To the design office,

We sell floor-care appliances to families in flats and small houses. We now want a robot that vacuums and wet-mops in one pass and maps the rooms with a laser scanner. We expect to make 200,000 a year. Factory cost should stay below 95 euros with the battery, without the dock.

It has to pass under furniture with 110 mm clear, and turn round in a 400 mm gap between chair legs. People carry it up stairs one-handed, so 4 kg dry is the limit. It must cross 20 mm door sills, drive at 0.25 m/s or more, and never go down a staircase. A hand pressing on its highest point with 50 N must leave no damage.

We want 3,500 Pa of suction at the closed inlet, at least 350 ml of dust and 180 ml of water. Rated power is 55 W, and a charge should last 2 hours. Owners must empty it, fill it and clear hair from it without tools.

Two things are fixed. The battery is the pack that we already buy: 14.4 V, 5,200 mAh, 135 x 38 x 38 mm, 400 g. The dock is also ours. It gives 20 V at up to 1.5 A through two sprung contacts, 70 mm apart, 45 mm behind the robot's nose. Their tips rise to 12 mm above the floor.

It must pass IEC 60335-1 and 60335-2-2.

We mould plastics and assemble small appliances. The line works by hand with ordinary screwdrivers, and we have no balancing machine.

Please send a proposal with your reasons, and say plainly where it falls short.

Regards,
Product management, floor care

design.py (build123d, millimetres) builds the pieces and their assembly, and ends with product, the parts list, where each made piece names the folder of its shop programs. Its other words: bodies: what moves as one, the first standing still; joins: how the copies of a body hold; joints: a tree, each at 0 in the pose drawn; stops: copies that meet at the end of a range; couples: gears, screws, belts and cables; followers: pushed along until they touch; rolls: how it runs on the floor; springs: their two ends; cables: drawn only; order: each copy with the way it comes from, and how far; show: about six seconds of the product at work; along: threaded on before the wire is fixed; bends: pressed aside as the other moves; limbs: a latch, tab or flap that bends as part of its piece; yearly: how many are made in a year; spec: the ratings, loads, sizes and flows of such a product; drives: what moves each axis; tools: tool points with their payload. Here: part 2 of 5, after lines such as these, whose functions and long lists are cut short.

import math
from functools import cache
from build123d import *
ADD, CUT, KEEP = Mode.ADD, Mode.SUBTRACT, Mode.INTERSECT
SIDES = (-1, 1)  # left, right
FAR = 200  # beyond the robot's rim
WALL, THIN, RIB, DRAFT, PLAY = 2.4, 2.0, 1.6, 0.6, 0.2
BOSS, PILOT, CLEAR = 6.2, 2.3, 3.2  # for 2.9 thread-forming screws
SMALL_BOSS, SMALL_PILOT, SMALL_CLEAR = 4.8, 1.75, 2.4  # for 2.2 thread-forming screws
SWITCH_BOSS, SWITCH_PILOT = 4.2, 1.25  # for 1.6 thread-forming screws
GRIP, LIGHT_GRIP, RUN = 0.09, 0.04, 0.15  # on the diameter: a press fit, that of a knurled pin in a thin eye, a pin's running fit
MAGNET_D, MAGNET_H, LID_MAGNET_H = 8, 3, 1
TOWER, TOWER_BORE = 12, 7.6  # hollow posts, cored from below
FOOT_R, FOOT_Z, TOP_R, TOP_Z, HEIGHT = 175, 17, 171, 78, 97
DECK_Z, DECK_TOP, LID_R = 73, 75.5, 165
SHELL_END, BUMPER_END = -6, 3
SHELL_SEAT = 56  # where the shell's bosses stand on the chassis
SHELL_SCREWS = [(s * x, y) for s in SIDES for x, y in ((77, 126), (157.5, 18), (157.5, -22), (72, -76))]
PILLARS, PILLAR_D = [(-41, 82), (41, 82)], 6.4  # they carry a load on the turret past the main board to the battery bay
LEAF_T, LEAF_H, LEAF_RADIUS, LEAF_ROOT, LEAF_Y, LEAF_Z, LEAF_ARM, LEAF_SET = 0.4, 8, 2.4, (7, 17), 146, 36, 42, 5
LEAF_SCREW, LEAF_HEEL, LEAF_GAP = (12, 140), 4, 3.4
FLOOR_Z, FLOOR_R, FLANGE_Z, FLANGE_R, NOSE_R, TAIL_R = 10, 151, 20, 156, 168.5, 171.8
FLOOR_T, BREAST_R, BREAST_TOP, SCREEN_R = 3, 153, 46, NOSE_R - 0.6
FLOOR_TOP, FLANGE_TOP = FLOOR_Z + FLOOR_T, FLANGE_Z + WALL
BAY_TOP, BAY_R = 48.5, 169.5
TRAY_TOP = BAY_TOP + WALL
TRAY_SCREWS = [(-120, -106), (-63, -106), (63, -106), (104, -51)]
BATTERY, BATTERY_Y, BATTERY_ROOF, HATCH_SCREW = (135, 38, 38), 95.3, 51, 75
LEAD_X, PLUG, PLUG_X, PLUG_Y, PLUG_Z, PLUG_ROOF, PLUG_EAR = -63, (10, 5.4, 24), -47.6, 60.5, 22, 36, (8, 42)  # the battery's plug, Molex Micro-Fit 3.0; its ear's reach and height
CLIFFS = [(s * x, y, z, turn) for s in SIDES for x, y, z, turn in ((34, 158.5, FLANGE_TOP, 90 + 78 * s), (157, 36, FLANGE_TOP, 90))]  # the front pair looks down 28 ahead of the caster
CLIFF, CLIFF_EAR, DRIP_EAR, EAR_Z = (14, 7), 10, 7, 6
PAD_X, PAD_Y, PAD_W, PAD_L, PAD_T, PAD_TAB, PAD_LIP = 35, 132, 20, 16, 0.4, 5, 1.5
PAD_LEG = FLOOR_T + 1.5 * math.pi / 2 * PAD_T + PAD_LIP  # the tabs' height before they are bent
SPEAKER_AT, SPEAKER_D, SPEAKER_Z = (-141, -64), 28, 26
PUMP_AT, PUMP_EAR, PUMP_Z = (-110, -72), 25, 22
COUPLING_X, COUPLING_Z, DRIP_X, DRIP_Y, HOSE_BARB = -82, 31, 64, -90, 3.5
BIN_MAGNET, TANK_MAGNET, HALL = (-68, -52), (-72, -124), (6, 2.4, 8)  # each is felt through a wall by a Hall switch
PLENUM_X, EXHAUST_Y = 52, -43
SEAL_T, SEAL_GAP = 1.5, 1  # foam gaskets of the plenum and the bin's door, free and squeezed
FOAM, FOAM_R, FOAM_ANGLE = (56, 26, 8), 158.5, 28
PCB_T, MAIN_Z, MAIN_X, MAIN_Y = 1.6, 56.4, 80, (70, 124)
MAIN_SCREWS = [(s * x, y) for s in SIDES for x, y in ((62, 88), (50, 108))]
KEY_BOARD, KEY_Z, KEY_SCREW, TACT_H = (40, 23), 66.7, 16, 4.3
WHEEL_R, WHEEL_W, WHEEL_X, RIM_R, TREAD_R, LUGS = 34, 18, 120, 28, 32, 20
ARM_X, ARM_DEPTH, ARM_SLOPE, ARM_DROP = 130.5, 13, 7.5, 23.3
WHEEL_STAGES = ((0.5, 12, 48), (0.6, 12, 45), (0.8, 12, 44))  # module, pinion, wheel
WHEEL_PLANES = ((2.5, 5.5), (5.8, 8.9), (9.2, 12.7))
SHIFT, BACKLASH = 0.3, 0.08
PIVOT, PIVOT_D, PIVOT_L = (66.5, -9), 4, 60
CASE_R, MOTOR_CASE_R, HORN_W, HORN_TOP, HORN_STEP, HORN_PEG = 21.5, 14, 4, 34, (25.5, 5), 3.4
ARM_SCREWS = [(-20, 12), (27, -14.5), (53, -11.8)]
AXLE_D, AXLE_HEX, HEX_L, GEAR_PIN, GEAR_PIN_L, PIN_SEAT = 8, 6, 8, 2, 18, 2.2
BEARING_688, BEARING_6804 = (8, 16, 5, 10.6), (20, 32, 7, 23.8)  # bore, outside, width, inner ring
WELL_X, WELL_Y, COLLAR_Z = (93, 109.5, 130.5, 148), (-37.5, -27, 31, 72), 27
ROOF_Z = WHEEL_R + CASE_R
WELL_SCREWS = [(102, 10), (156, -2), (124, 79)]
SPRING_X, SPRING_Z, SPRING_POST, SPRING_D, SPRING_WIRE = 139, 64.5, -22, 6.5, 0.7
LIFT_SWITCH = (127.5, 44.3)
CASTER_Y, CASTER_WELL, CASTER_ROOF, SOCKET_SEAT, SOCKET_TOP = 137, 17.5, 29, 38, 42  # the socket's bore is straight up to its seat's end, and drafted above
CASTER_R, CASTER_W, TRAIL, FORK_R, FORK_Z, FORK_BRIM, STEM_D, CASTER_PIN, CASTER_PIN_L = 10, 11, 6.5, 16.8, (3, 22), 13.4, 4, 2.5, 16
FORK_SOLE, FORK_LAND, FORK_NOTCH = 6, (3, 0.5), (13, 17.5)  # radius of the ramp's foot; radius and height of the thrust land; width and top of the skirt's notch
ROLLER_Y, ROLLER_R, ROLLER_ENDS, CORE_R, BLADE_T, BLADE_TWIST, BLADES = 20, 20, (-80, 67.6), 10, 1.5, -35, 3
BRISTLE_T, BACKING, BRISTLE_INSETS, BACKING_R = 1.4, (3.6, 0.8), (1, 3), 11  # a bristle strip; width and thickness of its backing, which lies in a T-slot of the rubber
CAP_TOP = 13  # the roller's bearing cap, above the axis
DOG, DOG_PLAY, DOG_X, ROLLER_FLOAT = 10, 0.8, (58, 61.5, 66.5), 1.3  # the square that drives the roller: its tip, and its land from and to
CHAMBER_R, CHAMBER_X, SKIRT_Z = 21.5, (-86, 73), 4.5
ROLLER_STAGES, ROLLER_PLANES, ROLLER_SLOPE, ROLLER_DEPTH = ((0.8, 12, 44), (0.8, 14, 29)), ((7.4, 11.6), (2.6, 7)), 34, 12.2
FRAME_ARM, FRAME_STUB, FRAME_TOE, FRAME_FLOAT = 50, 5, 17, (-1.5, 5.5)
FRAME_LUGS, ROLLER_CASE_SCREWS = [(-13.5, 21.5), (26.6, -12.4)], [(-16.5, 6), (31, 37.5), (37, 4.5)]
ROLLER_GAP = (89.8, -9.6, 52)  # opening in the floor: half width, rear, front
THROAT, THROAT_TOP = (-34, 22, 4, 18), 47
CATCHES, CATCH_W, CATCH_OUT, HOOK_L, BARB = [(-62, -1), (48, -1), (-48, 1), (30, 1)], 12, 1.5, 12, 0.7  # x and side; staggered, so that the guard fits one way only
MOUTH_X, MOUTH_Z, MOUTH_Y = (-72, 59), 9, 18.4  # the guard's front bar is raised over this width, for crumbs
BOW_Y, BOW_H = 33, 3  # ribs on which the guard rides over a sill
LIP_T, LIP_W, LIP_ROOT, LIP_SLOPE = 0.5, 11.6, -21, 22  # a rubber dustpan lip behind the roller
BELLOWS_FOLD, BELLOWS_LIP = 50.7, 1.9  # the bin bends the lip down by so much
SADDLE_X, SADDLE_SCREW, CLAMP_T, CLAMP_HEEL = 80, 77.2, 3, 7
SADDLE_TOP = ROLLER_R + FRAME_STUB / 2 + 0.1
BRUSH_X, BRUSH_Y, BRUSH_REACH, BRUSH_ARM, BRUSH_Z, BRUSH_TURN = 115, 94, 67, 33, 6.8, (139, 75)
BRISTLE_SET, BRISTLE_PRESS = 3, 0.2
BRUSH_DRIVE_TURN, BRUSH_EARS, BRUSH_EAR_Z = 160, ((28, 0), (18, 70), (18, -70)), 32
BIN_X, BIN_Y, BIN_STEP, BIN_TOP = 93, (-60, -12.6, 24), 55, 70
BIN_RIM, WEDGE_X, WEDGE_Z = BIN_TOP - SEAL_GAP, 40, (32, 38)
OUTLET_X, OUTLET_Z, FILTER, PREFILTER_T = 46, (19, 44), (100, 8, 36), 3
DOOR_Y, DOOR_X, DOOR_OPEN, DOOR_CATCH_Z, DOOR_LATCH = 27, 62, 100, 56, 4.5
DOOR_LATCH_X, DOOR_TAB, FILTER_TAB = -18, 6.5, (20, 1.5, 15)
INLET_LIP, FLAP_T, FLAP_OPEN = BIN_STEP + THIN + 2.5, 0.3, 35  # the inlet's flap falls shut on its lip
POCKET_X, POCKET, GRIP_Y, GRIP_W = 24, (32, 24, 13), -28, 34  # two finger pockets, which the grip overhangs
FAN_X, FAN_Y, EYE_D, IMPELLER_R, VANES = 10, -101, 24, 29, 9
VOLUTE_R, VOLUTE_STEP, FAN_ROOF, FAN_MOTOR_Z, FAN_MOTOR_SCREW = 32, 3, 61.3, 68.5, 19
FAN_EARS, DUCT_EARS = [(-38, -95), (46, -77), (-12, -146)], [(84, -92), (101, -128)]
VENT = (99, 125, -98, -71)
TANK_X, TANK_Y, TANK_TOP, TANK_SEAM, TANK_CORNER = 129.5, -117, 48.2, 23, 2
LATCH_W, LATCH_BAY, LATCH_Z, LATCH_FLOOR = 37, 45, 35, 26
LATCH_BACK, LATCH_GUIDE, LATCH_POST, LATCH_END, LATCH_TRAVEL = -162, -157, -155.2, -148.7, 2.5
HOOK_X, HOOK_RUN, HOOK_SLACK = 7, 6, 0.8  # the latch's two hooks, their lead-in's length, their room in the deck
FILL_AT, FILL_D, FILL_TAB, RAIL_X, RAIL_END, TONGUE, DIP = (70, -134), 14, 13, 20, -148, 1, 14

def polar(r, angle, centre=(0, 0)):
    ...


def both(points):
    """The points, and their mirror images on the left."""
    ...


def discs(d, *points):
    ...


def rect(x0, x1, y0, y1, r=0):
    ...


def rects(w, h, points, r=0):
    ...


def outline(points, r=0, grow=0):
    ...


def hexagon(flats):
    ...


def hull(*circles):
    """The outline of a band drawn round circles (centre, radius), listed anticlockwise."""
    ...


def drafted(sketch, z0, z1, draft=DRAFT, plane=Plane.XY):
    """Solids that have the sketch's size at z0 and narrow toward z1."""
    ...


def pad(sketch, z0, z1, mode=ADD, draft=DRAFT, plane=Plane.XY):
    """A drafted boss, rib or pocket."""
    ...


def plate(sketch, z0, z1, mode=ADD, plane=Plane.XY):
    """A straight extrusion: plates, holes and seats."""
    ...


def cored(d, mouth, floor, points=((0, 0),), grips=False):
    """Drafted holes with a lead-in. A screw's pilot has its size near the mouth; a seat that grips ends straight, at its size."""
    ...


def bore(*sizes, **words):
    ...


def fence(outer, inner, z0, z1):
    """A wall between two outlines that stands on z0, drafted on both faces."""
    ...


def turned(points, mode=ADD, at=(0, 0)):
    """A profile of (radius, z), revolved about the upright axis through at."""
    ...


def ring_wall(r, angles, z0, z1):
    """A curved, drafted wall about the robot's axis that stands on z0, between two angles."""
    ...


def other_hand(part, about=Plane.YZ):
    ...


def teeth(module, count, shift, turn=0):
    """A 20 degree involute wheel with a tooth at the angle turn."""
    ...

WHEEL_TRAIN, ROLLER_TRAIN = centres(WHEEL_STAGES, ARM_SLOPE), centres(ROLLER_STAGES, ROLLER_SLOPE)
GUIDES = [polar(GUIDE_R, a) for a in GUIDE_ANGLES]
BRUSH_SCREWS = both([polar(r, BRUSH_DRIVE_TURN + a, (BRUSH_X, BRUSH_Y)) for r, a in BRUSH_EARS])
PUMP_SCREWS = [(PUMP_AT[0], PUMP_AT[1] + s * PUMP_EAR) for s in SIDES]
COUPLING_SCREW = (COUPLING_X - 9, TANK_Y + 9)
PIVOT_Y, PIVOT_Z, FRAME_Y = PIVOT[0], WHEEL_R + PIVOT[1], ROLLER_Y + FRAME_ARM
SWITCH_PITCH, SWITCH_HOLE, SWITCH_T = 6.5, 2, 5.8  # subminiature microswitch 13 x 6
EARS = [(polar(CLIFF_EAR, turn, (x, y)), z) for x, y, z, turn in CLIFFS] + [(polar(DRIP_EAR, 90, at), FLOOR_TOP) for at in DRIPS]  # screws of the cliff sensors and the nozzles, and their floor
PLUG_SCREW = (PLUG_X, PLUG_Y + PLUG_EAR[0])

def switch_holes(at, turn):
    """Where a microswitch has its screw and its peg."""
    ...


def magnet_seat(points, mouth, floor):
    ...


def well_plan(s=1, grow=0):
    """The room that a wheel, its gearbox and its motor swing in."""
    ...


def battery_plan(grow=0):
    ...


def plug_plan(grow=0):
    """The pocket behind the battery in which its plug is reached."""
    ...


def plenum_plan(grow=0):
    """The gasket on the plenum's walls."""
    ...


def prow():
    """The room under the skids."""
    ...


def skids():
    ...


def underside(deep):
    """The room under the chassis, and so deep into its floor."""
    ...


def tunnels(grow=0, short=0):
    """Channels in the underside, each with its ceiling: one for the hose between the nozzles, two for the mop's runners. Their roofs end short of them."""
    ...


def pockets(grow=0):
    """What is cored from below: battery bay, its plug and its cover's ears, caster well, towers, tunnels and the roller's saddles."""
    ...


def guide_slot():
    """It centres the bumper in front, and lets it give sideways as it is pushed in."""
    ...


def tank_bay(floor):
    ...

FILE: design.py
@cache
def make_chassis():
    rear = BIN_Y[0]
    base, bay, bulkhead, half = FLOOR_Z + 1, BIN_X + 1, TANK_Y + 0.6, WALL / 2
    caster = (0, CASTER_Y)
    with BuildPart() as dish:
        turned([(0, FLOOR_Z), (FLOOR_R, FLOOR_Z), (FLANGE_R, FLANGE_Z), (TAIL_R, FLANGE_Z), (TAIL_R, FLANGE_TOP), (FLANGE_R - 1.9, FLANGE_TOP), (FLOOR_R - 1.7, FLOOR_TOP), (0, FLOOR_TOP)])
        plate(rect(-FAR, FAR, SHELL_END, FAR) - discs(2 * NOSE_R), FLANGE_Z, FLANGE_TOP, CUT)
        add(tank_bay(FLOOR_TOP), mode=CUT)
        plate(rect(-FAR, FAR, -FAR, TANK_Y + 0.3) - rect(-RAIL_X - 4, RAIL_X + 4, RAIL_END - 1, 0, 3), FLOOR_Z, FLOOR_TOP, CUT)  # a tongue is left under the tank
    with BuildPart() as chassis:
        # Walls of the tank bay, the bin bay, the plenum and the exhaust chamber
        pad(rect(-FAR, FAR, bulkhead, bulkhead + WALL), base, BAY_TOP)
        pad(rect(-bay - half, bay + half, rear - 1 - WALL, rear - 1), base, BAY_TOP)
        pad(rect(-bay - WALL, -bay, rear - 1 - WALL - 1, ROLLER_GAP[1] - 0.6), base, BAY_TOP)
        pad(rect(bay, bay + WALL, bulkhead + half, ROLLER_GAP[1] - 0.6), base, BAY_TOP)
        pad(rect(-bay - half, bay + half, ROLLER_GAP[1] - 2.5, ROLLER_GAP[1] - 0.1), base, 40)
        pad(rects(WALL, rear - 1 - bulkhead - WALL + 1.4, both([(PLENUM_X + half, (rear - 1 + bulkhead) / 2)])), base, BAY_TOP)
        pad(rect(bay + 0.6, FAR, EXHAUST_Y, EXHAUST_Y + WALL), base, BAY_TOP)
        pad(rect(-OUTLET_X - 1, OUTLET_X + 1, rear - 6, rear + 2), BAY_TOP, OUTLET_Z[0], CUT)
        pad(rect(COUPLING_X - 4.3, COUPLING_X + 4.3, bulkhead - 2, bulkhead + 5), BAY_TOP, COUPLING_Z - 4, CUT)
        pad(discs(2 * BAY_R + 0.8), base, BAY_TOP, KEEP)
        plate(plenum_plan(0.3), BAY_TOP - SEAL_GAP, BAY_TOP, CUT)
        pad(rects(WALL, bulkhead + 1 - RAIL_END, both([(RAIL_X, (bulkhead + 1 + RAIL_END) / 2)])), base, FOOT_Z)
        add([drafted(plan, base, top + THIN)[0] for plan, top in tunnels(THIN + 0.6, 4)])
        wedge = outline([(ROLLER_GAP[1] - 1.5, base), (ROLLER_GAP[1] - 1.5, WEDGE_Z[1]), (ROLLER_GAP[1] - 2.1, WEDGE_Z[1]), (ROLLER_GAP[1] - 3.32, WEDGE_Z[0]), (ROLLER_GAP[1] - 3.54, base)])
        for s in SIDES:  # wedges that press the bin onto its gasket
            add(drafted(wedge, -FAR, FAR, 0, Plane.YZ)[0] & drafted(rects(WALL, FAR, [(s * WEDGE_X, 0)]), base, BAY_TOP)[0])
        # Front wall, the roller bay's walls and floor ribs
        for angles in ((52, 66.5), (113.5, 128)):
            add(ring_wall(BREAST_R, angles, base, BREAST_TOP))
        add(ring_wall(BREAST_R, (66, 114), base, LEAF_Z - 3))
        for angles in ((-4.5, 3), (177, 184.5)):  # screens behind the gaps between bumper and shell
            add(ring_wall(SCREEN_R, angles, FLANGE_Z, DECK_Z - 1))
        pad(rects(WALL, 39, both([(ROLLER_GAP[0] + 0.2 + half, 8.5)])), base, BAY_TOP)
        pad(rect(-71, 71, ROLLER_GAP[2] + 0.2, ROLLER_GAP[2] + 0.2 + WALL), base, 25)
        pad(rects(THIN, 22, [(x, 64.5) for x in (-60, -36, -12, 12, 36, 60)]), base, 24)
        pad(rects(THIN, 54, [(x, -89) for x in (-34, -12, 12, 34)]), base, OUTLET_Z[0])
        pad(rects(THIN, 30, both([(22.5, 131), (49, 129)])), base, 24)
        pad(rects(56, THIN, [(123, -70)]) + rects(36, THIN, [(113, -92)]), base, FLANGE_TOP - 0.4)
        # Collars, battery bay, caster well, towers and bosses
        for s in SIDES:
            pad(well_plan(s, WALL), base, COLLAR_Z)
        pad(rects(3.5, 7, both([(WELL_X[0] - 2.75, PIVOT_Y), (WELL_X[3] + 2.75, PIVOT_Y)])), base, COLLAR_Z)  # end stops of the pivot pins
        pad(battery_plan(WALL), base, BATTERY_ROOF + WALL)
        pad(plug_plan(WALL), base, PLUG_ROOF + WALL)
        pad(discs(2 * (CASTER_WELL + 2.3), caster), base, CASTER_ROOF + WALL)
        pad(rect(-4, 4, CASTER_Y - CASTER_WELL - 3, CASTER_Y - CASTER_WELL + 2), base, CASTER_ROOF + THIN)
        pad(discs(STEM_D + 5, caster), CASTER_ROOF, SOCKET_SEAT)
        pad(discs(STEM_D + PLAY + 2 * RIB, caster), SOCKET_SEAT, SOCKET_TOP)  # a slim neck leaves room for the driver at the leaf springs' screws
        pad(rects(LEAF_ROOT[1] - LEAF_ROOT[0], RIB, both([(LEAF_SCREW[0], LEAF_SCREW[1] - LEAF_HEEL - RIB / 2 - 0.05)])), CASTER_ROOF, LEAF_Z + 1.5)  # keep the leaf springs from turning
        pad(discs(TOWER, *SHELL_SCREWS), base, SHELL_SEAT)
        pad(discs(TOWER - 2, *TRAY_SCREWS), base, BAY_TOP - 8)
        pad(discs(TOWER + 1, *both([(HATCH_SCREW, BATTERY_Y)])), base, FLOOR_TOP + 2 * THIN)
        fence(discs(SPEAKER_D + 2, SPEAKER_AT), discs(SPEAKER_D - 2.6, SPEAKER_AT), base, SPEAKER_Z)
        pad(rects(8, 11, both([(SADDLE_X, FRAME_Y)])), base, SADDLE_TOP)
        pad(rects(WALL, CLAMP_HEEL - 2, both([(SADDLE_X, SADDLE_SCREW + CLAMP_HEEL / 2 + 1)])), base, SADDLE_TOP)  # under the clamps' heels
        bosses = [(both(WELL_SCREWS), BOSS, base, COLLAR_Z), (BRUSH_SCREWS, BOSS, base, BRUSH_EAR_Z), (PUMP_SCREWS, BOSS, base, PUMP_Z),
                  ([COUPLING_SCREW], BOSS, base, COUPLING_Z - 4), (both([(SADDLE_X, SADDLE_SCREW)]), BOSS, base, SADDLE_TOP),
                  (TRAY_SCREWS, BOSS, BAY_TOP - 9, BAY_TOP), (MAIN_SCREWS, SMALL_BOSS, BATTERY_ROOF, MAIN_Z),
                  (both([LEAF_SCREW]), SMALL_BOSS, CASTER_ROOF, LEAF_Z), ([PLUG_SCREW], SMALL_BOSS, PLUG_ROOF + 1, PLUG_EAR[1])]
        pad(discs(SMALL_BOSS + 0.3, *both([(HATCH_SCREW, BATTERY_Y)])), FLOOR_TOP, FLOOR_TOP + 9)
        add([drafted(discs(SMALL_BOSS + 0.2, at), z - 0.5, z + EAR_Z)[0] for at, z in EARS])
        add([boss for points, d, foot, top in bosses for boss in drafted(discs(d + 0.3, *points), foot, top)])
        add(underside(1.5), mode=CUT)
        add(dish.part)
        add(skids())
        add(prow(), mode=CUT)
        # Pockets from below, and openings
        add(pockets(), mode=CUT)
        add([drafted(well_plan(s), COLLAR_Z, FLOOR_Z)[0] for s in SIDES], mode=CUT)
        saddles = [(PIVOT_Y, PIVOT_Z, PIVOT_D, WELL_X[0] - 2.8, WELL_X[3] + 2.8), (FRAME_Y, ROLLER_R, FRAME_STUB, SADDLE_X - 5, SADDLE_X + 5)]
        add([drafted(hull(((y, z), d / 2 + 0.1), ((y, z + 3), d / 2 + 0.1)), s * x0, s * x1, 0, Plane.YZ)[0] for y, z, d, x0, x1 in saddles for s in SIDES], mode=CUT)
        openings = [(rect(-ROLLER_GAP[0], ROLLER_GAP[0], *ROLLER_GAP[1:], 2), FLOOR_Z, FLOOR_TOP), (discs(CLEAR, *SHELL_SCREWS), SHELL_SEAT - WALL, SHELL_SEAT),
                    (discs(STEM_D + PLAY, caster), CASTER_ROOF, SOCKET_SEAT), (rects(PLUG[0] + 2 * PLAY, PLUG[1] + 2 * PLAY, [(PLUG_X, PLUG_Y)]), PLUG_ROOF, PLUG_ROOF + WALL),
                    (discs(10, *both([(BRUSH_X, BRUSH_Y)])), FLOOR_Z, FLANGE_TOP), (rects(9, 5 + PLAY, both([(DRIP_X - 1.9, DRIP_Y)]), 1), FLOOR_Z, FLOOR_TOP),
                    (rects(1.2, PAD_TAB + PLAY, both([(PAD_X + s * (PAD_W / 2 + 0.2), PAD_Y) for s in SIDES])), FLOOR_Z, FLOOR_TOP)]
        openings += [(Pos(x, y) * Rot(0, 0, turn) * rects(CLIFF[0] + PLAY, CLIFF[1] + PLAY, [(0, 0)], 1), FLOOR_Z, z) for x, y, z, turn in CLIFFS]
        openings += [(Pos(x, y) * guide_slot(), FLANGE_Z, FLANGE_TOP) for x, y in GUIDES]
        add([hole for sketch, z0, z1 in openings for hole in drafted(sketch, z0, z1, 0)], mode=CUT)
        pad(discs(STEM_D + PLAY, caster), SOCKET_SEAT, SOCKET_TOP, CUT, -DRAFT)
        pilots = cored(SMALL_PILOT, FLOOR_Z + 2 * THIN, FLOOR_TOP + 7, both([(HATCH_SCREW, BATTERY_Y)]))
        pilots += [cored(SMALL_PILOT, z + EAR_Z, z, [at])[0] for at, z in EARS]
        for points, d, foot, top in bosses:
            for at in points:
                floor = foot - 2 if foot > base else top - 9.5 if math.hypot(*at) > FLOOR_R - 3 else min(top - 9.5, FLOOR_TOP)
                pilots += cored(PILOT if d == BOSS else SMALL_PILOT, top, floor, [at])
        add(pilots, mode=CUT)
    return chassis.part


@cache
def make_battery_cover():
    with BuildPart() as cover:
        plate(battery_plan(-0.3), 0, THIN)
        plate(plug_plan(-0.3), 0, THIN)
        plate(rects(2 * HATCH_SCREW - 8, 7.8, [(0, BATTERY_Y)]), 0, THIN)
        for s in SIDES:  # raised ears, which sink the screws' heads
            plate(rect(s * (HATCH_SCREW - 6.6), s * HATCH_SCREW, BATTERY_Y - 3.9, BATTERY_Y + 3.9) + discs(7.8, (s * HATCH_SCREW, BATTERY_Y)), THIN, 2 * THIN)
        plate(discs(SMALL_CLEAR, *both([(HATCH_SCREW, BATTERY_Y)])), THIN, 2 * THIN, CUT)
    return cover.part


@cache
def make_charging_pad(bent=True):
    """A plate with two tabs that are bent over on the floor after fitting; its face lies on z = 0."""
    t, x = PAD_T, PAD_W / 2
    with BuildPart() as contact:
        plate(rect(-x + t + 0.6, x - t - 0.6, -PAD_L / 2, PAD_L / 2, 1), 0, t)
        with BuildSketch(Plane.XZ):
            top = FLOOR_T + 2 * t if bent else 20
            add(rect(-x - t, x + t, 0, top, 2 * t))
            add(rect(-x, x, t, top - t, t), mode=CUT)
            add(rect(t + PAD_LIP - x, x - t - PAD_LIP, 1, 20) if bent else rect(-PAD_W, PAD_W, PAD_LEG, 20), mode=CUT)
        extrude(amount=PAD_TAB / 2, both=True)
    return contact.part


def main_board_outline():
    with BuildSketch() as sketch:
        add(outline([(-MAIN_X, MAIN_Y[0]), (MAIN_X, MAIN_Y[0]), (MAIN_X, 112), (MAIN_X - 8, MAIN_Y[1]), (17, MAIN_Y[1]), (9, 115), (-9, 115), (-17, MAIN_Y[1]),
                     (8 - MAIN_X, MAIN_Y[1]), (-MAIN_X, 112)]))
    return sketch.sketch


@cache
def make_main_board():
    with BuildPart() as board:
        plate(main_board_outline(), 0, PCB_T)
        plate(discs(SMALL_CLEAR, *MAIN_SCREWS), 0, PCB_T, CUT)
        plate(discs(PILLAR_D + 1, *PILLARS), 0, PCB_T, CUT)
    return board.part


@cache
def make_button_board():
    with BuildPart() as board:
        plate(rects(*KEY_BOARD, [(0, 0)]), 0, PCB_T)
        plate(discs(SMALL_CLEAR, *both([(KEY_SCREW, 0)])), 0, PCB_T, CUT)
    return board.part


# ---------------------------------------------------------------- wheel modules

def arm_plan(grow=0):
    return hull((WHEEL_TRAIN[-1], CASE_R + grow), (PIVOT, 4.5 + grow), (WHEEL_TRAIN[0], MOTOR_CASE_R + grow))


def motor_screws(centre, pitch, slope):
    return [polar(s * pitch / 2, slope + 90, centre) for s in SIDES]


def bearing_boss():
    """A seat for a 688 bearing on a gearcase's inner face; the wall is its shoulder."""
    _, outside, width, _ = BEARING_688
    pad(discs(outside + 4), 0, -width)
    bore(outside - GRIP, -width, 0, grips=True)
    plate(discs(outside - 3), 0, THIN, CUT)


def pin_seats(points, mouth, floor):
    """Blind seats in bosses: a gear's pin is shut in between one in the case and one in its cover."""
    end = floor + math.copysign(1.3, floor - mouth)
    plate(discs(GEAR_PIN + 3, *points), mouth, end)
    plate(discs(GEAR_PIN + 0.04, *points), mouth, floor, CUT)


def pin_foot(depth):
    """Where a pin's seat ends in a case of that depth."""
    return depth + PIN_SEAT - PLAY - GEAR_PIN_L


@cache
def make_right_wheel_arm():
    motor, *pins, _ = WHEEL_TRAIN
    inboard = WELL_X[0] + 0.4 - ARM_X
    with BuildPart() as arm:
        pad(arm_plan(), 0, ARM_DEPTH)
        pad(arm_plan(-THIN), ARM_DEPTH, THIN, CUT)
        pad(rect(PIVOT[0], PIVOT[0] + HORN_W, PIVOT[1], HORN_TOP, 0.8), 0, ARM_DEPTH)  # horn: the drop stop and the switch's finger
        pad(rect(PIVOT[0] - 1, PIVOT[0] + HORN_W + 1, HORN_STEP[0], HORN_TOP + 1), ARM_DEPTH, HORN_STEP[1], CUT)
        pad(discs(HORN_PEG, (PIVOT[0] + HORN_W / 2, SPRING_Z - WHEEL_R)), HORN_STEP[1], ARM_DEPTH)  # for the spring's hook
        pad(discs(8.6, PIVOT), 0, ARM_DEPTH)
        pad(discs(8.8, PIVOT), 0, inboard)
        pad(discs(SMALL_BOSS + 0.3, *ARM_SCREWS), 0, ARM_DEPTH)
        bearing_boss()
        pad(discs(PIVOT_D + 1.4, PIVOT), ARM_DEPTH, inboard + PIVOT_D, CUT)
        plate(discs(PIVOT_D + RUN, PIVOT), inboard, inboard + PIVOT_D, CUT)
        bore(SMALL_PILOT, ARM_DEPTH, THIN, ARM_SCREWS)
        pin_seats(pins, THIN, pin_foot(ARM_DEPTH))
        plate(discs(6.6, motor), 0, THIN, CUT)
        plate(discs(3.2, *motor_screws(motor, 17, ARM_SLOPE)), 0, THIN, CUT)
    return arm.part


@cache
def make_left_wheel_arm():
    return other_hand(make_right_wheel_arm(), Plane.XZ)


@cache
def make_right_arm_cover():
    with BuildPart() as cover:
        plate(arm_plan(-0.15), 0, THIN)
        plate(discs(SMALL_BOSS + 0.2, *ARM_SCREWS), 0, THIN)
        plate(discs(8.4, PIVOT), THIN, WELL_X[3] - 0.4 - ARM_X - ARM_DEPTH)
        plate(discs(PIVOT_D + RUN, PIVOT), 0, 5, CUT)
        plate(discs(SMALL_CLEAR, *ARM_SCREWS), 0, THIN, CUT)
        pin_seats(WHEEL_TRAIN[1:-1], 0, PIN_SEAT)
        plate(discs(AXLE_D + PLAY), 0, THIN, CUT)
    return cover.part


@cache
def make_left_arm_cover():
    return other_hand(make_right_arm_cover(), Plane.XZ)


def pinion(stage, plane, shaft):
    module, count, _ = stage
    with BuildPart() as gear:
        plate(teeth(module, count, SHIFT), plane[0] - 0.2, plane[1] + 0.1)
        plate(discs(shaft - GRIP), 0, 20, CUT)
    return gear.part


def cluster(first, second, wheel_plane, pinion_plane, depth):
    """A wheel and the next stage's pinion in one, on a hub that fills the case."""
    (module, _, count), low = first, min(wheel_plane[0], pinion_plane[0])
    span = (wheel_plane[1], pinion_plane[1]) if low == wheel_plane[0] else (pinion_plane[0], wheel_plane[0])
    with BuildPart() as gear:
        plate(teeth(module, count, -SHIFT, 180 + 180 / count), *wheel_plane)
        web = discs(module * (count - 10)) - discs(second[0] * (second[1] + 4))
        plate(web, wheel_plane[1] - 1, wheel_plane[1], CUT)
        plate(teeth(second[0], second[1], SHIFT), *span)
        plate(discs(4.4), THIN + PLAY, depth - PLAY)
        plate(discs(GEAR_PIN + RUN), 0, depth, CUT)
    return gear.part


def output_gear(stage, plane, stub):
    """A last gear with its axle: a seat for the 688 bearing and a hexagon."""
    module, _, count = stage
    _, _, width, ring = BEARING_688
    with BuildPart() as gear:
        plate(teeth(module, count, -SHIFT, 180 + 180 / count), *plane)
        plate(discs(module * (count - 9)) - discs(ring), plane[1] - 1.4, plane[1], CUT)
        pad(discs(ring), plane[0], 0)
        plate(discs(AXLE_D + GRIP), -width, 0)
        pad(hexagon(AXLE_HEX), -width, -width - HEX_L + PLAY)
        if stub:
            plate(discs(AXLE_D), plane[1], stub)
        pad(discs(5.2), stub or plane[1], 0.5, CUT)
        bore(PILOT, -width - HEX_L + PLAY, 0.5)
    return gear.part


@cache
def make_wheel_pinion():
    return pinion(WHEEL_STAGES[0], WHEEL_PLANES[0], 2)


@cache
def make_first_gear():
    return cluster(*WHEEL_STAGES[:2], *WHEEL_PLANES[:2], ARM_DEPTH)


@cache
def make_second_gear():
    return cluster(*WHEEL_STAGES[1:], *WHEEL_PLANES[1:], ARM_DEPTH)


@cache
def make_axle_gear():
    return output_gear(WHEEL_STAGES[2], WHEEL_PLANES[2], ARM_DEPTH + THIN)


HUB_FACE = ARM_X - BEARING_688[2] - WHEEL_X
HUB_WEB = HUB_FACE - HEX_L


def rim_profile():
    return [(RIM_R - 0.1, -WHEEL_W / 2), (RIM_R, HUB_WEB), (RIM_R - 0.15, WHEEL_W / 2)]


@cache
def make_wheel():
    half = WHEEL_W / 2
    with BuildPart() as wheel:
        turned([*rim_profile(), (RIM_R - THIN, half), (RIM_R - 2.2, HUB_WEB), (5.3, HUB_WEB), (5.15, HUB_FACE), (CLEAR / 2, HUB_FACE), (CLEAR / 2, HUB_WEB - WALL),
                (RIM_R - 2.1, HUB_WEB - WALL), (RIM_R - THIN, -half)])
        add([drafted(rect(4.5, RIM_R - 1, -RIB / 2, RIB / 2), HUB_WEB, HUB_FACE - 0.5)[0].rotate(Axis.Z, 30 + 60 * k) for k in range(6)])
        pad(hexagon(AXLE_HEX + 0.15), HUB_FACE, HUB_WEB, CUT)  # it takes the torque; the screw only keeps the wheel on
    return wheel.part

@cache
def make_tyre():
    half, pitch = WHEEL_W / 2, 360 / LUGS
    with BuildPart() as tyre:
        turned([*rim_profile(), (TREAD_R - 0.2, half), (TREAD_R, 0), (TREAD_R - 0.2, -half)])
        lug = outline([polar(TREAD_R - 1, -6), polar(WHEEL_R, -4.5), polar(WHEEL_R, 0), polar(WHEEL_R, 4.5), polar(TREAD_R - 1, 6)])
        add([drafted(lug, 0, s * half, 1)[0].rotate(Axis.Z, pitch * (k + s / 4)) for s in SIDES for k in range(LUGS)])
    return tyre.part


@cache
def make_right_wheel_cover():
    (_, x1, x2, _), (y0, *_) = WELL_X, WELL_Y
    top = ROOF_Z + WALL
    slot_end = PIVOT_Y - (top - PIVOT_Z) * math.tan(math.radians(ARM_DROP))
    with BuildPart() as cover:
        for grow, roof, mode in ((WALL, top, ADD), (0, ROOF_Z, CUT)):
            pad(well_plan(1, grow), COLLAR_Z, roof, mode)
            arch = drafted(discs(2 * (WHEEL_R + 2 + grow), (0, WHEEL_R)), 0, FAR, 0, Plane.YZ)[0]
            add(arch & drafted(rect(x1 - grow + 0.35, x2 + grow - 0.35, y0, -y0), ROOF_Z - 1 + grow / 2, DECK_Z)[0], mode=mode)
        plate(discs(8.6, *WELL_SCREWS), COLLAR_Z, COLLAR_Z + WALL)
        for (x, y), (u, v) in zip(WELL_SCREWS, ((4, 0), (-4.5, 0), (0, -3.5))):
            plate(rects(5 if u else 8, 8 if u else 4.5, [(x + u, y + v)]), COLLAR_Z, COLLAR_Z + WALL)
        plate(discs(CLEAR, *WELL_SCREWS), COLLAR_Z, COLLAR_Z + WALL, CUT)
        plate(rect(ARM_X - 0.6, ARM_X + ARM_DEPTH + 0.6, slot_end, WELL_Y[3] - 0.6), ROOF_Z, top, CUT)
        pad(discs(4.4, (SPRING_X, SPRING_POST)), top, SPRING_Z + 5)
        pad(rect(SPRING_X - RIB / 2, SPRING_X + RIB / 2, SPRING_POST - 6, SPRING_POST), top, SPRING_Z - SPRING_WIRE)  # gusset, on which the hook lies
        screw, peg = switch_holes(LIFT_SWITCH, 0)
        pad(discs(SWITCH_HOLE - RUN, peg), top, top + 3)
        pad(discs(SWITCH_BOSS, screw), ROOF_Z, top - 5)
        bore(SWITCH_PILOT, top, top - 5, [screw])
        plate(rect(WELL_X[0] + 2, WELL_X[0] + 9, 44, 60, 2), ROOF_Z, top, CUT)  # way for the motor's lead
    return cover.part


@cache
def make_left_wheel_cover():
    return other_hand(make_right_wheel_cover())


SPRING_END = PIVOT_Y + (HORN_W - HORN_PEG) / 2
SPRING_L = SPRING_END - SPRING_POST - 2.15
LATCH_SPRING = (8.6, 0.5, LATCH_Z - LATCH_FLOOR)  # outside, wire, fitted length


def coil(outside, wire, length):
    with BuildPart() as spring:
        plate(discs(outside) - discs(outside - 2 * wire), 0, length)
    return spring.part


@cache
def make_suspension_spring():
    return coil(SPRING_D, SPRING_WIRE, SPRING_L)


# ---------------------------------------------------------------- caster

def fork_notch():
    """The wheel trails through the fork's skirt."""
    wide, top = FORK_NOTCH
    return drafted(rect(-wide / 2, wide / 2, -CASTER_WELL, -TRAIL), FORK_Z[0], top)[0]


@cache
def make_caster_fork():
    (low, top), (land, rise) = FORK_Z, FORK_LAND
    cheek, eye = CASTER_W / 2 + PLAY + 1.1, (STEM_D - GRIP) / 2
    with BuildPart() as fork:
        turned([(eye, top), (FORK_R - 2.1, top), (FORK_R - 1.9, low), (FORK_R, low), (FORK_R, FORK_BRIM), (FORK_R - 0.2, top + 1), (FORK_R - 1.2, top + THIN), (4.5, top + THIN),
                (4.4, CASTER_ROOF - rise), (land + 0.1, CASTER_ROOF - rise), (land, CASTER_ROOF), (eye, CASTER_ROOF)])
        add(fork_notch(), mode=CUT)
        pad(rects(2.2, 27.4, both([(cheek, 0)])), top, low)
        pad(rect(-1.1, 1.1, CASTER_R - TRAIL + 0.6, FORK_R - 1.2), top, low)  # keel
        turned([(FORK_SOLE, low), (FAR, low), (FAR, FORK_BRIM), (FORK_R, FORK_BRIM)], CUT)  # ramp, on which it rides over a sill
        plate(discs(CASTER_PIN - GRIP, (-TRAIL, CASTER_R)), -FORK_R, FORK_R, CUT, Plane.YZ)
    return fork.part


@cache
def make_caster_wheel():
    half, eye = CASTER_W / 2, CASTER_PIN / 2 + 0.1
    with BuildPart() as wheel:
        with BuildSketch(Plane.XZ):
            with BuildLine():
                ThreePointArc((CASTER_R - 1.6, -half), (CASTER_R, 0), (CASTER_R - 1.6, half))
                Polyline((CASTER_R - 1.6, half), (CASTER_R - 3, half), (CASTER_R - 3.1, 1), (3.1, 1), (3, half), (eye, half), (eye, -half), (3, -half), (3.1, -1),
                         (CASTER_R - 3.1, -1), (CASTER_R - 3, -half), (CASTER_R - 1.6, -half))
            make_face()
        revolve(axis=Axis.Z)
    return wheel.part


STEM_L, STEM_HEAD, STEM_GROOVE = SOCKET_TOP + 2.5 - FORK_Z[1], (7, 1.4), (3.2, SOCKET_TOP + 0.1 - FORK_Z[1], 0.65)  # groove for DIN 6799 3.2


@cache
def make_caster_stem():
    (head, high), (groove, at, wide), r = STEM_HEAD, STEM_GROOVE, STEM_D / 2
    with BuildPart() as stem:
        turned([(0, -high), (head / 2, -high), (head / 2, 0), (r, 0), (r, at), (groove / 2, at), (groove / 2, at + wide), (r, at + wide), (r, STEM_L), (0, STEM_L)])
    return stem.part


# ---------------------------------------------------------------- roller module; origin on the roller's axis

SKIRT, OUTER_R = SKIRT_Z - ROLLER_R, CHAMBER_R + 2.2
THROAT_AT = (THROAT[0], THROAT[1], THROAT[2] - ROLLER_Y, THROAT[3] - ROLLER_Y)


def throat(grow=0, at=THROAT_AT):
    return rect(at[0] - grow, at[1] + grow, at[2] - grow, at[3] + grow, 3 + grow)


def arch(r):
    """The roller's chamber, seen along its axis."""
    with BuildSketch() as sketch:
        with BuildLine():
            ThreePointArc(polar(r, 1), (0, r), polar(r, 179))
            Polyline(polar(r, 179), (-r - 0.28, SKIRT), (r + 0.28, SKIRT), polar(r, 1))
        make_face()
    return sketch.sketch


def arm_sole():
    """The underside of a frame's arm: its heel meets the chassis's floor as it drops, its toe as it rises."""
    heel, toe, floor = ROLLER_GAP[2] - FRAME_Y, FRAME_TOE, FLOOR_TOP - ROLLER_R
    drop, rise = (abs(reach * math.tan(math.radians(a))) for reach, a in zip((heel, toe), FRAME_FLOAT))
    return [(OUTER_R + 1, SKIRT), (FRAME_ARM + heel - 1, floor + drop), (FRAME_ARM + heel + 2, floor + drop), (FRAME_ARM + toe, floor + rise)]


def swing_arm():
    return outline([(OUTER_R - 1, SKIRT), *arm_sole(), (FRAME_ARM + FRAME_TOE, -1), (FRAME_ARM + 5, 4.5), (OUTER_R - 2, 7)])


def bar_top(side):
    """Where the guard's rear or front bar meets the frame."""
    return SKIRT if side < 0 else MOUTH_Z - ROLLER_R


def mouth(grow=0):
    """The room in the frame's front wall for the guard's raised bar."""
    return drafted(rect(MOUTH_X[0] - 0.3 - grow, MOUTH_X[1] + 0.3 + grow, 0, BOW_Y), SKIRT, bar_top(1) + grow)[0]


@cache
def make_roller_frame():
    left, right = CHAMBER_X
    with BuildPart() as frame:
        plate(arch(OUTER_R), left - 3, right, plane=Plane.YZ)
        pad(rect(left - 2.4, FAR, -FAR, FAR), SKIRT, FAR / 4, KEEP)
        pad(throat(RIB), 10, THROAT_TOP - ROLLER_R)
        for y, z in FRAME_LUGS:
            pad(rect(right - 12, right + 5, y - 3.6, y + 3.1), SKIRT if z < 0 else 10, z + 3)
        plate(rect(right, FAR, -FAR, FAR), SKIRT, FAR, CUT)
        for x, s in CATCHES:
            pad(rect(x - CATCH_W / 2, x + CATCH_W / 2, 0, s * (OUTER_R + CATCH_OUT + 0.3)), bar_top(s), bar_top(s) + HOOK_L)
        add(mouth(), mode=CUT)
        add(drafted(swing_arm(), 0, -FAR, 0, Plane.YZ)[0] & drafted(rect(-right - 2.7, -right + 0.1, 0, FAR), SKIRT, 8)[0])
        plate(discs(FRAME_STUB, (FRAME_ARM, 0)), -right - 1, -SADDLE_X - 4, plane=Plane.YZ)
        add(drafted(arch(CHAMBER_R), -FAR, FAR, 0, Plane.YZ)[0] & drafted(rect(left - 0.2, FAR, -FAR, FAR), SKIRT, FAR / 4)[0], mode=CUT)
        pad(rects(4.4, THIN, [(left + 1.5, s * 10.2) for s in SIDES]), 19.5, SKIRT)  # guides for the bearing cap
        pad(rect(left - 0.7, left + 3.6, -1, 1), CHAMBER_R + 0.5, CAP_TOP + 0.1)
        pad(rect(left + 2.9, left + 4.6, -3, 3), CHAMBER_R + 0.5, CAP_TOP - 2.5)  # a lip that keeps the cap off the roller's end
        pad(throat(), THROAT_TOP - ROLLER_R, 0, CUT)
        add([Plane.YZ * hole for hole in cored(PILOT, right, right - 10, FRAME_LUGS)], mode=CUT)
    return frame.part


def roller_case(z0, z1, grow, mode):
    motor, gear, axle = ROLLER_TRAIN
    pad(hull((axle, 15.4 + grow), (polar(0.5, ROLLER_SLOPE - 90, gear), 20.7 + grow), (motor, 14 + grow), (polar(0.5, ROLLER_SLOPE + 90, gear), 20.7 + grow)), z0, z1, mode, DRAFT if abs(z1 - z0) > 3 else 0)


@cache
def make_roller_gearcase():
    motor, gear, _ = ROLLER_TRAIN
    with BuildPart() as case:
        plate(arch(OUTER_R), 0, THIN)
        plate(swing_arm(), 0, THIN)
        plate(discs(BOSS - PLAY, *FRAME_LUGS), 0, THIN)
        roller_case(0, ROLLER_DEPTH, 0, ADD)
        roller_case(ROLLER_DEPTH, THIN, -RIB, CUT)
        pad(discs(SMALL_BOSS + 0.3, *ROLLER_CASE_SCREWS), 0, ROLLER_DEPTH)
        pad(discs(FRAME_STUB + 0.1, (FRAME_ARM, 0)), THIN, SADDLE_X + 4 - CHAMBER_X[1])
        plate(discs(7.4, (FRAME_ARM, 0)), THIN, 2.7)
        bearing_boss()
        bore(SMALL_PILOT, ROLLER_DEPTH, THIN, ROLLER_CASE_SCREWS)
        plate(discs(CLEAR, *FRAME_LUGS), 0, THIN, CUT)
        pin_seats([gear], THIN, pin_foot(ROLLER_DEPTH))
        plate(discs(10.1, motor), 0, THIN, CUT)
        plate(discs(2.8, *motor_screws(motor, 16, ROLLER_SLOPE)), 0, THIN, CUT)
    return case.part


@cache
def make_roller_gear_cover():
    with BuildPart() as cover:
        roller_case(0, THIN, -0.15, ADD)
        plate(discs(SMALL_BOSS + 0.2, *ROLLER_CASE_SCREWS), 0, THIN)
        plate(discs(SMALL_CLEAR, *ROLLER_CASE_SCREWS), 0, THIN, CUT)
        pin_seats([ROLLER_TRAIN[1]], 0, PIN_SEAT)
    return cover.part


@cache
def make_roller_pinion():
    return pinion(ROLLER_STAGES[0], ROLLER_PLANES[0], 2.3)


@cache
def make_roller_cluster_gear():
    return cluster(*ROLLER_STAGES, *ROLLER_PLANES, ROLLER_DEPTH)


@cache
def make_roller_output_gear():
    return output_gear(ROLLER_STAGES[1], ROLLER_PLANES[1], 0)


CORE_BORE, SOCKET_DEPTH, BLADE_ENDS = 16, 13, (ROLLER_ENDS[0] + 1.6, ROLLER_ENDS[1] - 1.6)
SLEEVE_R = BACKING_R + BACKING[1] + BLADE_T
ROW_ANGLES = [360 * (k + 0.5) / BLADES + 12 for k in range(BLADES)]


@cache
def make_roller_core():
    left, right = ROLLER_ENDS
    web, socket = right - SOCKET_DEPTH - 2.5, DOG + DOG_PLAY
    with BuildPart() as core:
        turned([(0, web), (CORE_BORE / 2 - 2.1, web), (CORE_BORE / 2 - 1.3, web - 0.8), (CORE_BORE / 2 - 0.7, 0), (CORE_BORE / 2, left), (CORE_R, left), (CORE_R, right), (0, right)])
        pad(rects(socket, socket, [(0, 0)], 0.5), right, right - SOCKET_DEPTH, CUT)
        pad(rects(socket + 1, socket + 1, [(0, 0)], 1), right, right - 0.6, CUT, 40)  # lead-in
    return core.part


@cache
def make_roller_dog():
    """A square on the output gear's hexagon; its tip tapers, so that the roller swings out of the frame."""
    tip, low, high = DOG_X
    face, square = CHAMBER_X[1] - BEARING_688[2], rects(DOG, DOG, [(0, 0)], 0.8)
    with BuildPart() as dog:
        pad(square, high, low)
        pad(rects(DOG - 0.11, DOG - 0.11, [(0, 0)], 0.75), low, tip, draft=10)
        plate(discs(DOG - 0.6), high, face)
        pad(hexagon(AXLE_HEX + 0.1), face, face - HEX_L, CUT)
        plate(discs(CLEAR), tip, face, CUT)
    return dog.part


def chevron(section, insets=(0, 0)):
    """The section, twisted into a V along the roller; its ends lead, and so gather the dirt to the middle."""
    middle, full = sum(BLADE_ENDS) / 2, (BLADE_ENDS[1] - BLADE_ENDS[0]) / 2
    left, right = (Solid.extrude_linear_with_rotation(section.face(), (0, 0, 0), (0, 0, full - inset), BLADE_TWIST * (1 - inset / full)) for inset in insets)
    return right.fuse(left.mirror(Plane.XY)).translate((0, 0, middle))


def bristle_section():
    with BuildSketch() as section:
        add(rect(BACKING_R, BACKING_R + BACKING[1], -BACKING[0] / 2, BACKING[0] / 2))
        add(rect(BACKING_R, ROLLER_R - 0.2, -BRISTLE_T / 2, BRISTLE_T / 2))
    return section.sketch


@cache
def make_roller_blades():
    """Moulded over the core. The bristle strips slide into its T-slots from the cap's end, and a drop of adhesive keeps them there."""
    with BuildPart() as blades:
        plate(discs(2 * SLEEVE_R), *BLADE_ENDS)
        add([chevron(rect(CORE_R + 0.5, ROLLER_R - 0.05, -BLADE_T / 2, BLADE_T / 2)).rotate(Axis.Z, 360 * k / BLADES + 12) for k in range(BLADES)])
        add([chevron(bristle_section(), (-1, BRISTLE_INSETS[1])).rotate(Axis.Z, a) for a in ROW_ANGLES], mode=CUT)
        plate(discs(2 * CORE_R), *BLADE_ENDS, CUT)
    return blades.part


@cache
def make_bristle_row():
    with BuildPart() as row:
        add(chevron(bristle_section(), BRISTLE_INSETS))
    return row.part


@cache
def make_roller_cap():
    """x forward, y up, z toward the roller."""
    with BuildPart() as cap:
        plate(rect(-9, 9, SKIRT, CAP_TOP, 1.5), 0, WALL)
        face = ROLLER_ENDS[0] - CHAMBER_X[0] - ROLLER_FLOAT
        turned([(0, WALL), (CORE_BORE / 2 + 0.9, WALL), (CORE_BORE / 2 + 0.85, face), (CORE_BORE / 2 - 0.15, face), (CORE_BORE / 2 - 0.25, face + 8), (CORE_BORE / 2 - 0.8, face + 8.6), (0, face + 8.6)])
        pad(discs(CORE_BORE - 4), 0, face + 6.6, CUT)
    return cap.part


GUARD_Y, BOW_X = OUTER_R + CATCH_OUT + 0.45, (MOUTH_X[0] + 1, MOUTH_X[1] - 1)
LIP = (BLADE_ENDS[1] - BLADE_ENDS[0], LIP_W, LIP_T)


def guard_windows(side):
    return rects(CATCH_W, RIB, [(x, s * (GUARD_Y - RIB / 2)) for x, s in CATCHES if s == side])


def lip_seat():
    """A slope on the rear bar: y runs forward and down it from its root."""
    return Plane((sum(BLADE_ENDS) / 2, LIP_ROOT, SKIRT), x_dir=(1, 0, 0), z_dir=(0, *polar(1, 90 - LIP_SLOPE)))


@cache
def make_roller_guard():
    (left, right), (x0, x1), edge, t = CHAMBER_X, MOUTH_X, GUARD_Y + 1.8, 2.2
    with BuildPart() as guard:
        plate(rect(left - 2.4, right, -edge, edge, 2), SKIRT - t, SKIRT)
        chamfer(guard.faces().sort_by(Axis.Z)[0].edges(), 1)
        plate(rect(BLADE_ENDS[0] - 1, BLADE_ENDS[1] + 1, LIP_ROOT + 4.2, MOUTH_Y - 0.4), SKIRT - t, SKIRT, CUT)
        plate(rect(-LIP[0] / 2 - 1, LIP[0] / 2 + 1, 0, 5), 0, t, CUT, lip_seat())
        pad(rect(x0, x1, MOUTH_Y, edge), SKIRT, bar_top(1))  # the raised bar
        pad(rect(x0 + THIN, x1 - THIN, 0, BOW_Y), SKIRT - t, bar_top(1) - t, CUT)
        bow = outline([(GUARD_Y + 0.8, SKIRT - t), (BOW_Y, SKIRT + BOW_H), (GUARD_Y + 0.1, SKIRT + BOW_H), (GUARD_Y, SKIRT - 1)])
        add([drafted(bow, -FAR, FAR, 0, Plane.YZ)[0] & drafted(rects(RIB, FAR, [(x, 0)]), SKIRT - t, 0)[0] for x in BOW_X])
        for x, s in CATCHES:
            root, catch = bar_top(s), bar_top(s) + HOOK_L + 0.05
            hook = [(GUARD_Y, root), (GUARD_Y + 1.7, root), (GUARD_Y + 1.4, catch + 3.4), (GUARD_Y + 0.3, catch + 3.4), (GUARD_Y - 0.25 - BARB, catch + 1.1),
                    (GUARD_Y - 0.25 - BARB, catch + BARB - 0.05), (GUARD_Y - 0.12, catch - 0.18)]  # its 45 degree flank lets go at a pull
            add(drafted(outline([(s * y, z) for y, z in hook][::s]), -FAR, FAR, 0, Plane.YZ)[0] & drafted(rects(CATCH_W - 2, FAR, [(x, 0)]), root, 10)[0])
        for s in SIDES:
            plate(guard_windows(s), bar_top(s) - t, bar_top(s), CUT)
    return guard.part


def pad_of(w, h, t, hole=None):
    """A flat piece, die-cut from sheet."""
    with BuildPart() as piece:
        plate(rects(w, h, [(0, 0)], 1), 0, t)
        if hole:
            plate(rects(*hole, [(0, 0)], 1), 0, t, CUT)
    return piece.part


@cache
def make_guard_lip():
    return pad_of(*LIP)


@cache
def make_pivot_clamp():
    with BuildPart() as clamp:
        plate(rect(-3.8, 3.8, FRAME_Y - SADDLE_SCREW - 2, CLAMP_HEEL, 1.5), 0, CLAMP_T)
        plate(discs(CLEAR), 0, CLAMP_T, CUT)
    return clamp.part


@cache
def make_bellows():
    top, foot = BIN_STEP - ROLLER_R, OUTER_R + 0.3
    folds = [(foot, 0, 1.2), (THROAT_TOP - ROLLER_R, 0, 1.2), (BELLOWS_FOLD - ROLLER_R, 2.6, 1.2), (top - 1.8, 0.6, 1.2), (top - 0.2, 1.6, 0.55), (top + BELLOWS_LIP, 2.7, 0.55)]  # height, swell, wall
    with BuildPart() as bellows:
        for outside, mode in ((True, ADD), (False, CUT)):
            loft([Plane.XY.offset(z) * throat(RIB - 0.4 + out + wall * outside) for z, out, wall in folds], ruled=True, mode=mode)
    return bellows.part


# ---------------------------------------------------------------- side brushes

@cache
def make_tuft():
    """Nylon bristles along +x, their root at the height of the brush's arm."""
    root, neck, length = BRUSH_ARM - 8, BRUSH_ARM + 1, BRUSH_REACH - BRUSH_ARM - 1
    with BuildPart() as tuft:
        plate(discs(2.6), root, neck, plane=Plane.YZ)
        for spread, rise, short in ((0, 0, 0), (-3.4, 0, 0.8), (3.4, 0, 0.6), (-1.7, 1.4, 0.3), (1.7, 1.4, 1.2)):
            start, tip = Vector(neck - 0.6, spread / 5, (rise - 0.7) / 2), Vector(neck + length - short, spread, rise + 0.5 - BRUSH_Z - BRISTLE_PRESS)
            way = Edge.make_three_point_arc(start, (start + tip) / 2 - Vector(0, 0, BRISTLE_SET / 4), tip)
            sweep(Plane(start, x_dir=(way % 0).cross(Axis.Z.direction), z_dir=way % 0) * discs(1), way)
    return tuft.part


@cache
def make_side_brush():
    with BuildPart() as brush:
        turned([(CLEAR / 2, -0.6), (4, -0.6), (4.1, -3.2), (9.5, -3.2), (11, -2), (11.1, 0), (11, 2.4), (9.2, 2.4), (9.1, -1), (6, -1), (5.9, 1.6), (4.5, 1.6), (4.4, 9), (CLEAR / 2, 9)])
        arm = outline([(9.6, -3.4), (BRUSH_ARM, -2.6), (BRUSH_ARM, 2.6), (9.6, 3.4)])
        add([drafted(arm, 0, s * 2, 8)[0].rotate(Axis.Z, 120 * k) for k in range(3) for s in SIDES])
        pad(hexagon(5.15), 9, 1.6, CUT)
        add([drafted(discs(2.6), BRUSH_ARM - 8, BRUSH_ARM + 1, 0, Plane.YZ)[0].rotate(Axis.Z, 120 * k) for k in range(3)], mode=CUT)
    return brush.part


# ---------------------------------------------------------------- dust bin and air path

FILTER_Y, FILTER_Z = BIN_Y[0] + THIN + 3, FLOOR_TOP + THIN
DOOR_Z = BIN_TOP + 1


def outlet():
    return rect(-OUTLET_X, OUTLET_X, *OUTLET_Z, 3)


@cache
def make_dust_bin():
    rear, step, front = BIN_Y
    w, deep, high = FILTER
    with BuildPart() as box:
        for inset, mode in ((0, ADD), (THIN, CUT)):
            pad(rect(-BIN_X + inset, BIN_X - inset, rear + inset, step - inset, 5 - inset), BIN_RIM, FLOOR_TOP + inset, mode)
            pad(rect(-BIN_X + inset, BIN_X - inset, rear + inset, front - inset, 5 - inset), BIN_RIM, BIN_STEP + inset, mode)
        plate(throat(RIB, THROAT), BIN_STEP + THIN, INLET_LIP)
        plate(rect(THROAT[0] - RIB, THROAT[1] + RIB, THROAT[3], front - 1), BIN_STEP + THIN, INLET_LIP)  # land for the flap's root
        plate(throat(0, THROAT), BIN_STEP, BIN_TOP, CUT)
        face = FILTER_Y + deep - 0.03
        for s in SIDES:  # channels that hold the filter's frame against its gasket
            pad(rect(s * (w / 2 - 0.03), s * (w / 2 + 2), rear + 1.2, face + THIN), FILTER_Z, FILTER_Z + high)
            pad(rect(s * (w / 2 - 3.6), s * (w / 2 + 1), face, face + THIN), FILTER_Z, FILTER_Z + high)
        plate(rect(-w / 2 - 1, w / 2 + 1, face + 0.02, face + RIB), FILTER_Z, FILTER_Z + 3)
        plate(rect(-w / 2 - 1, w / 2 + 1, rear + 1.2, FILTER_Y + 0.03), FILTER_Z, FILTER_Z + 1.2)
        plate(outlet(), -rear - THIN - 0.6, -rear + 1, CUT, Plane.XZ)
        pad(rect(DOOR_LATCH_X - 7, DOOR_LATCH_X + 7, rear - 0.9, rear + 1), BIN_RIM, DOOR_CATCH_Z)  # bead for the door's latch
        pad(discs(MAGNET_D + 3.4, BIN_MAGNET), FILTER_Z, FLOOR_TOP + MAGNET_H + RIB)
        magnet_seat([BIN_MAGNET], FLOOR_TOP, FLOOR_TOP + MAGNET_H)
        for s in SIDES:
            plate(outline([(front - 1, DOOR_Z - 7), (DOOR_Y + 2.4, DOOR_Z - 2), (DOOR_Y + 2.4, DOOR_Z), (DOOR_Y + 1.6, DOOR_Z + 2.4), (DOOR_Y - 1.6, DOOR_Z + 2.4),
                           (DOOR_Y - 2.6, BIN_TOP), (DOOR_Y - 2.7, BIN_RIM), (front - 1, BIN_RIM)]), s * DOOR_X, s * (DOOR_X + 4), plane=Plane.YZ)
        plate(discs(GEAR_PIN - GRIP, (DOOR_Y, DOOR_Z)), -BIN_X, BIN_X, CUT, Plane.YZ)
    return box.part


@cache
def make_inlet_flap():
    """Glued down along its front edge; drawn as the fan's air holds it open."""
    rear, root = THROAT[2:]
    tip = polar(root - rear + 1, 180 - FLAP_OPEN, (root, INLET_LIP))
    with BuildPart() as flap:
        plate(outline([(root, INLET_LIP), (root + 3.5, INLET_LIP), (root + 3.5, INLET_LIP + FLAP_T), (root + 0.1, INLET_LIP + FLAP_T),
                       polar(FLAP_T, 90 - FLAP_OPEN, tip), tip]), THROAT[0] - 1, THROAT[1] + 1, plane=Plane.YZ)
    return flap.part


def door_lip(grow=0):
    x, y = THIN + 0.6 - grow, THIN + 0.8 - grow
    return rect(x - BIN_X, BIN_X - x, BIN_Y[0] + y, BIN_Y[2] - y, 3 + grow)


@cache
def make_bin_door():
    rear, _, front = BIN_Y
    top, catch = BIN_TOP + THIN, DOOR_CATCH_Z - 0.05
    grips, axis, (w, d, deep), x = both([(POCKET_X, GRIP_Y)]), (DOOR_Y, DOOR_Z), POCKET, DOOR_LATCH_X
    knuckle = hull(((front - 3, DOOR_Z), 1), (polar(3.4, DOOR_OPEN + 230, axis), 0.8), (axis, 2.4)) + discs(4.8, axis) - rect(0, front + 0.3, 0, BIN_TOP)  # its heel is the stop
    with BuildPart() as door:
        plate(rect(-BIN_X, BIN_X, rear, front, 5), BIN_TOP, top)
        plate(door_lip() - door_lip(-1.4), BIN_RIM - RIB, BIN_TOP)
        pad(rects(w + 3.6, d + 3.6, grips, 8), BIN_TOP, top - deep - THIN, draft=2)
        pad(rects(w, d, grips, 6.2), top, top - deep, CUT, 2)
        plate(rects(RIB + 0.1, d - 5.9, [(0, GRIP_Y)]), top - 0.8, top, CUT)  # locates the grip
        for s in SIDES:
            plate(knuckle, s * (DOOR_X - 4.2), s * (DOOR_X - PLAY), plane=Plane.YZ)
        plate(discs(GEAR_PIN + RUN, (DOOR_Y, DOOR_Z)), -BIN_X, BIN_X, CUT, Plane.YZ)
        plate(rect(x - 6.6, x + 6.6, rear - 2.6, rear + 1), BIN_TOP, top)
        plate(rect(x - 5.5, x + 5.5, rear - 1.1, rear + 0.1), BIN_TOP, top, CUT)
        plate(outline([(rear - 2.6, BIN_TOP), (rear - 2.4, catch - 2.6), (rear - 1.3, catch - 2.6), (rear - 0.1, catch - 0.5), (rear - 0.1, catch), (rear - 0.98, catch),
                       (rear - 1.1, BIN_TOP)]), x - 5, x + 5, plane=Plane.YZ)
        plate(rect(x - 5, x + 5, rear - 2.4 - DOOR_TAB, rear - 2), catch - 2.6, catch - 0.6)  # a fingertip under this tab frees the latch and lifts the door
    return door.part


@cache
def make_bin_grip():
    """It overhangs both pockets, so that two fingers hook under it; origin on the door's top."""
    with BuildPart() as grip:
        plate(rects(GRIP_W, POCKET[1] + 10, [(0, 0)], 4), 0, WALL)
        chamfer(grip.faces().sort_by(Axis.Z)[-1].edges(), 0.6)
        plate(rects(RIB, POCKET[1] - 6, [(0, 0)]), -0.7, 0)
    return grip.part


# The foams are soft polyurethane, 15 kPa at a quarter's squeeze, and have their free sizes; fitted, they are squeezed by a quarter to a third
GASKET = (2 * OUTLET_X + 9, OUTLET_Z[1] - OUTLET_Z[0] + 8, 2.2, (2 * OUTLET_X + 3, OUTLET_Z[1] - OUTLET_Z[0] + 2))
FILTER_GASKET = (FILTER[0] - 0.4, FILTER[2] - 1.2, 4, (FILTER[0] - 8, FILTER[2] - 9))
PREFILTER = (FILTER[0] - 8, FILTER[2] - 3, PREFILTER_T)
CUSHION = (100, 30, 1.5)


@cache
def make_bin_gasket():
    return pad_of(*GASKET)


@cache
def make_filter_gasket():
    return pad_of(*FILTER_GASKET)


@cache
def make_door_gasket():
    with BuildPart() as gasket:
        plate(rect(-BIN_X, BIN_X, BIN_Y[0], BIN_Y[2], 5) - door_lip(0.1), 0, SEAL_T)
    return gasket.part


@cache
def make_plenum_gasket():
    with BuildPart() as gasket:
        plate(plenum_plan(), 0, SEAL_T)
    return gasket.part


@cache
def make_foam_prefilter():
    return pad_of(*PREFILTER)


@cache
def make_outlet_foam():
    return pad_of(*FOAM)


@cache
def make_battery_cushion():
    return pad_of(*CUSHION)


@cache
def make_rear_deck():
    """Roof of the plenum, the exhaust chamber and the tank bay, and floor of the fan."""
    edge, side = BIN_Y[0] - 1.4, BIN_X + 1.4
    with BuildPart() as deck:
        plate(outline([(-FAR, -FAR), (FAR, -FAR), (FAR, EXHAUST_Y + THIN), (side, EXHAUST_Y + THIN), (side, edge), (-PLENUM_X - 4, edge), (-PLENUM_X - 4, -102), (-FAR, -102)]), BAY_TOP, TRAY_TOP)
        plate(discs(2 * BAY_R), BAY_TOP, TRAY_TOP, KEEP)
        pad(rect(-OUTLET_X - 0.7, OUTLET_X + 0.7, edge - 1.7, edge), BAY_TOP, OUTLET_Z[1] + 0.5)
        pad(rects(THIN, 34, [(-52, -138), (-92, -122)]), TRAY_TOP, TRAY_TOP + 6)
        pad(discs(SMALL_BOSS + 0.3, *FAN_EARS, *DUCT_EARS), TRAY_TOP, FAN_ROOF)
        bore(SMALL_PILOT, FAN_ROOF, TRAY_TOP, FAN_EARS + DUCT_EARS)
        turned([(0, BAY_TOP), (EYE_D / 2 + 0.8, BAY_TOP), (EYE_D / 2, BAY_TOP + 1.2), (EYE_D / 2, TRAY_TOP), (0, TRAY_TOP)], CUT, (FAN_X, FAN_Y))
        plate(rects(EYE_D + 2, RIB, [(FAN_X, FAN_Y)]) + rects(RIB, EYE_D + 2, [(FAN_X, FAN_Y)]), BAY_TOP, TRAY_TOP)  # finger guard
        plate(rect(*VENT, 3), BAY_TOP, TRAY_TOP, CUT)
        plate(discs(TOWER + 0.2, SHELL_SCREWS[-1]), BAY_TOP, TRAY_TOP, CUT)
        plate(discs(CLEAR, *TRAY_SCREWS), BAY_TOP, TRAY_TOP, CUT)
        plate(rect(-HOOK_X - 2, HOOK_X + 2, LATCH_BACK - HOOK_SLACK, LATCH_BACK + HOOK_RUN + 1), BAY_TOP, TRAY_TOP, CUT)
    return deck.part


def volute_plan(grow=0):
    """Two arcs that widen anticlockwise round the fan's axis, from the tongue to the outlet at the rear."""
    near, wide = VOLUTE_R + grow, VOLUTE_R + 1.6 * VOLUTE_STEP + grow
    first, second = (0, 1.5), (0, 1.5 + near - wide)
    with BuildSketch() as sketch:
        with BuildLine():
            ThreePointArc(polar(near, -30, first), polar(near, 30, first), polar(near, 90, first))
            ThreePointArc(polar(wide, 90, second), polar(wide, 180, second), polar(wide, 270, second))
            Polyline(polar(wide, 270, second), (20, second[1] - wide), polar(near, -30, first))
        make_face()
    return sketch.sketch
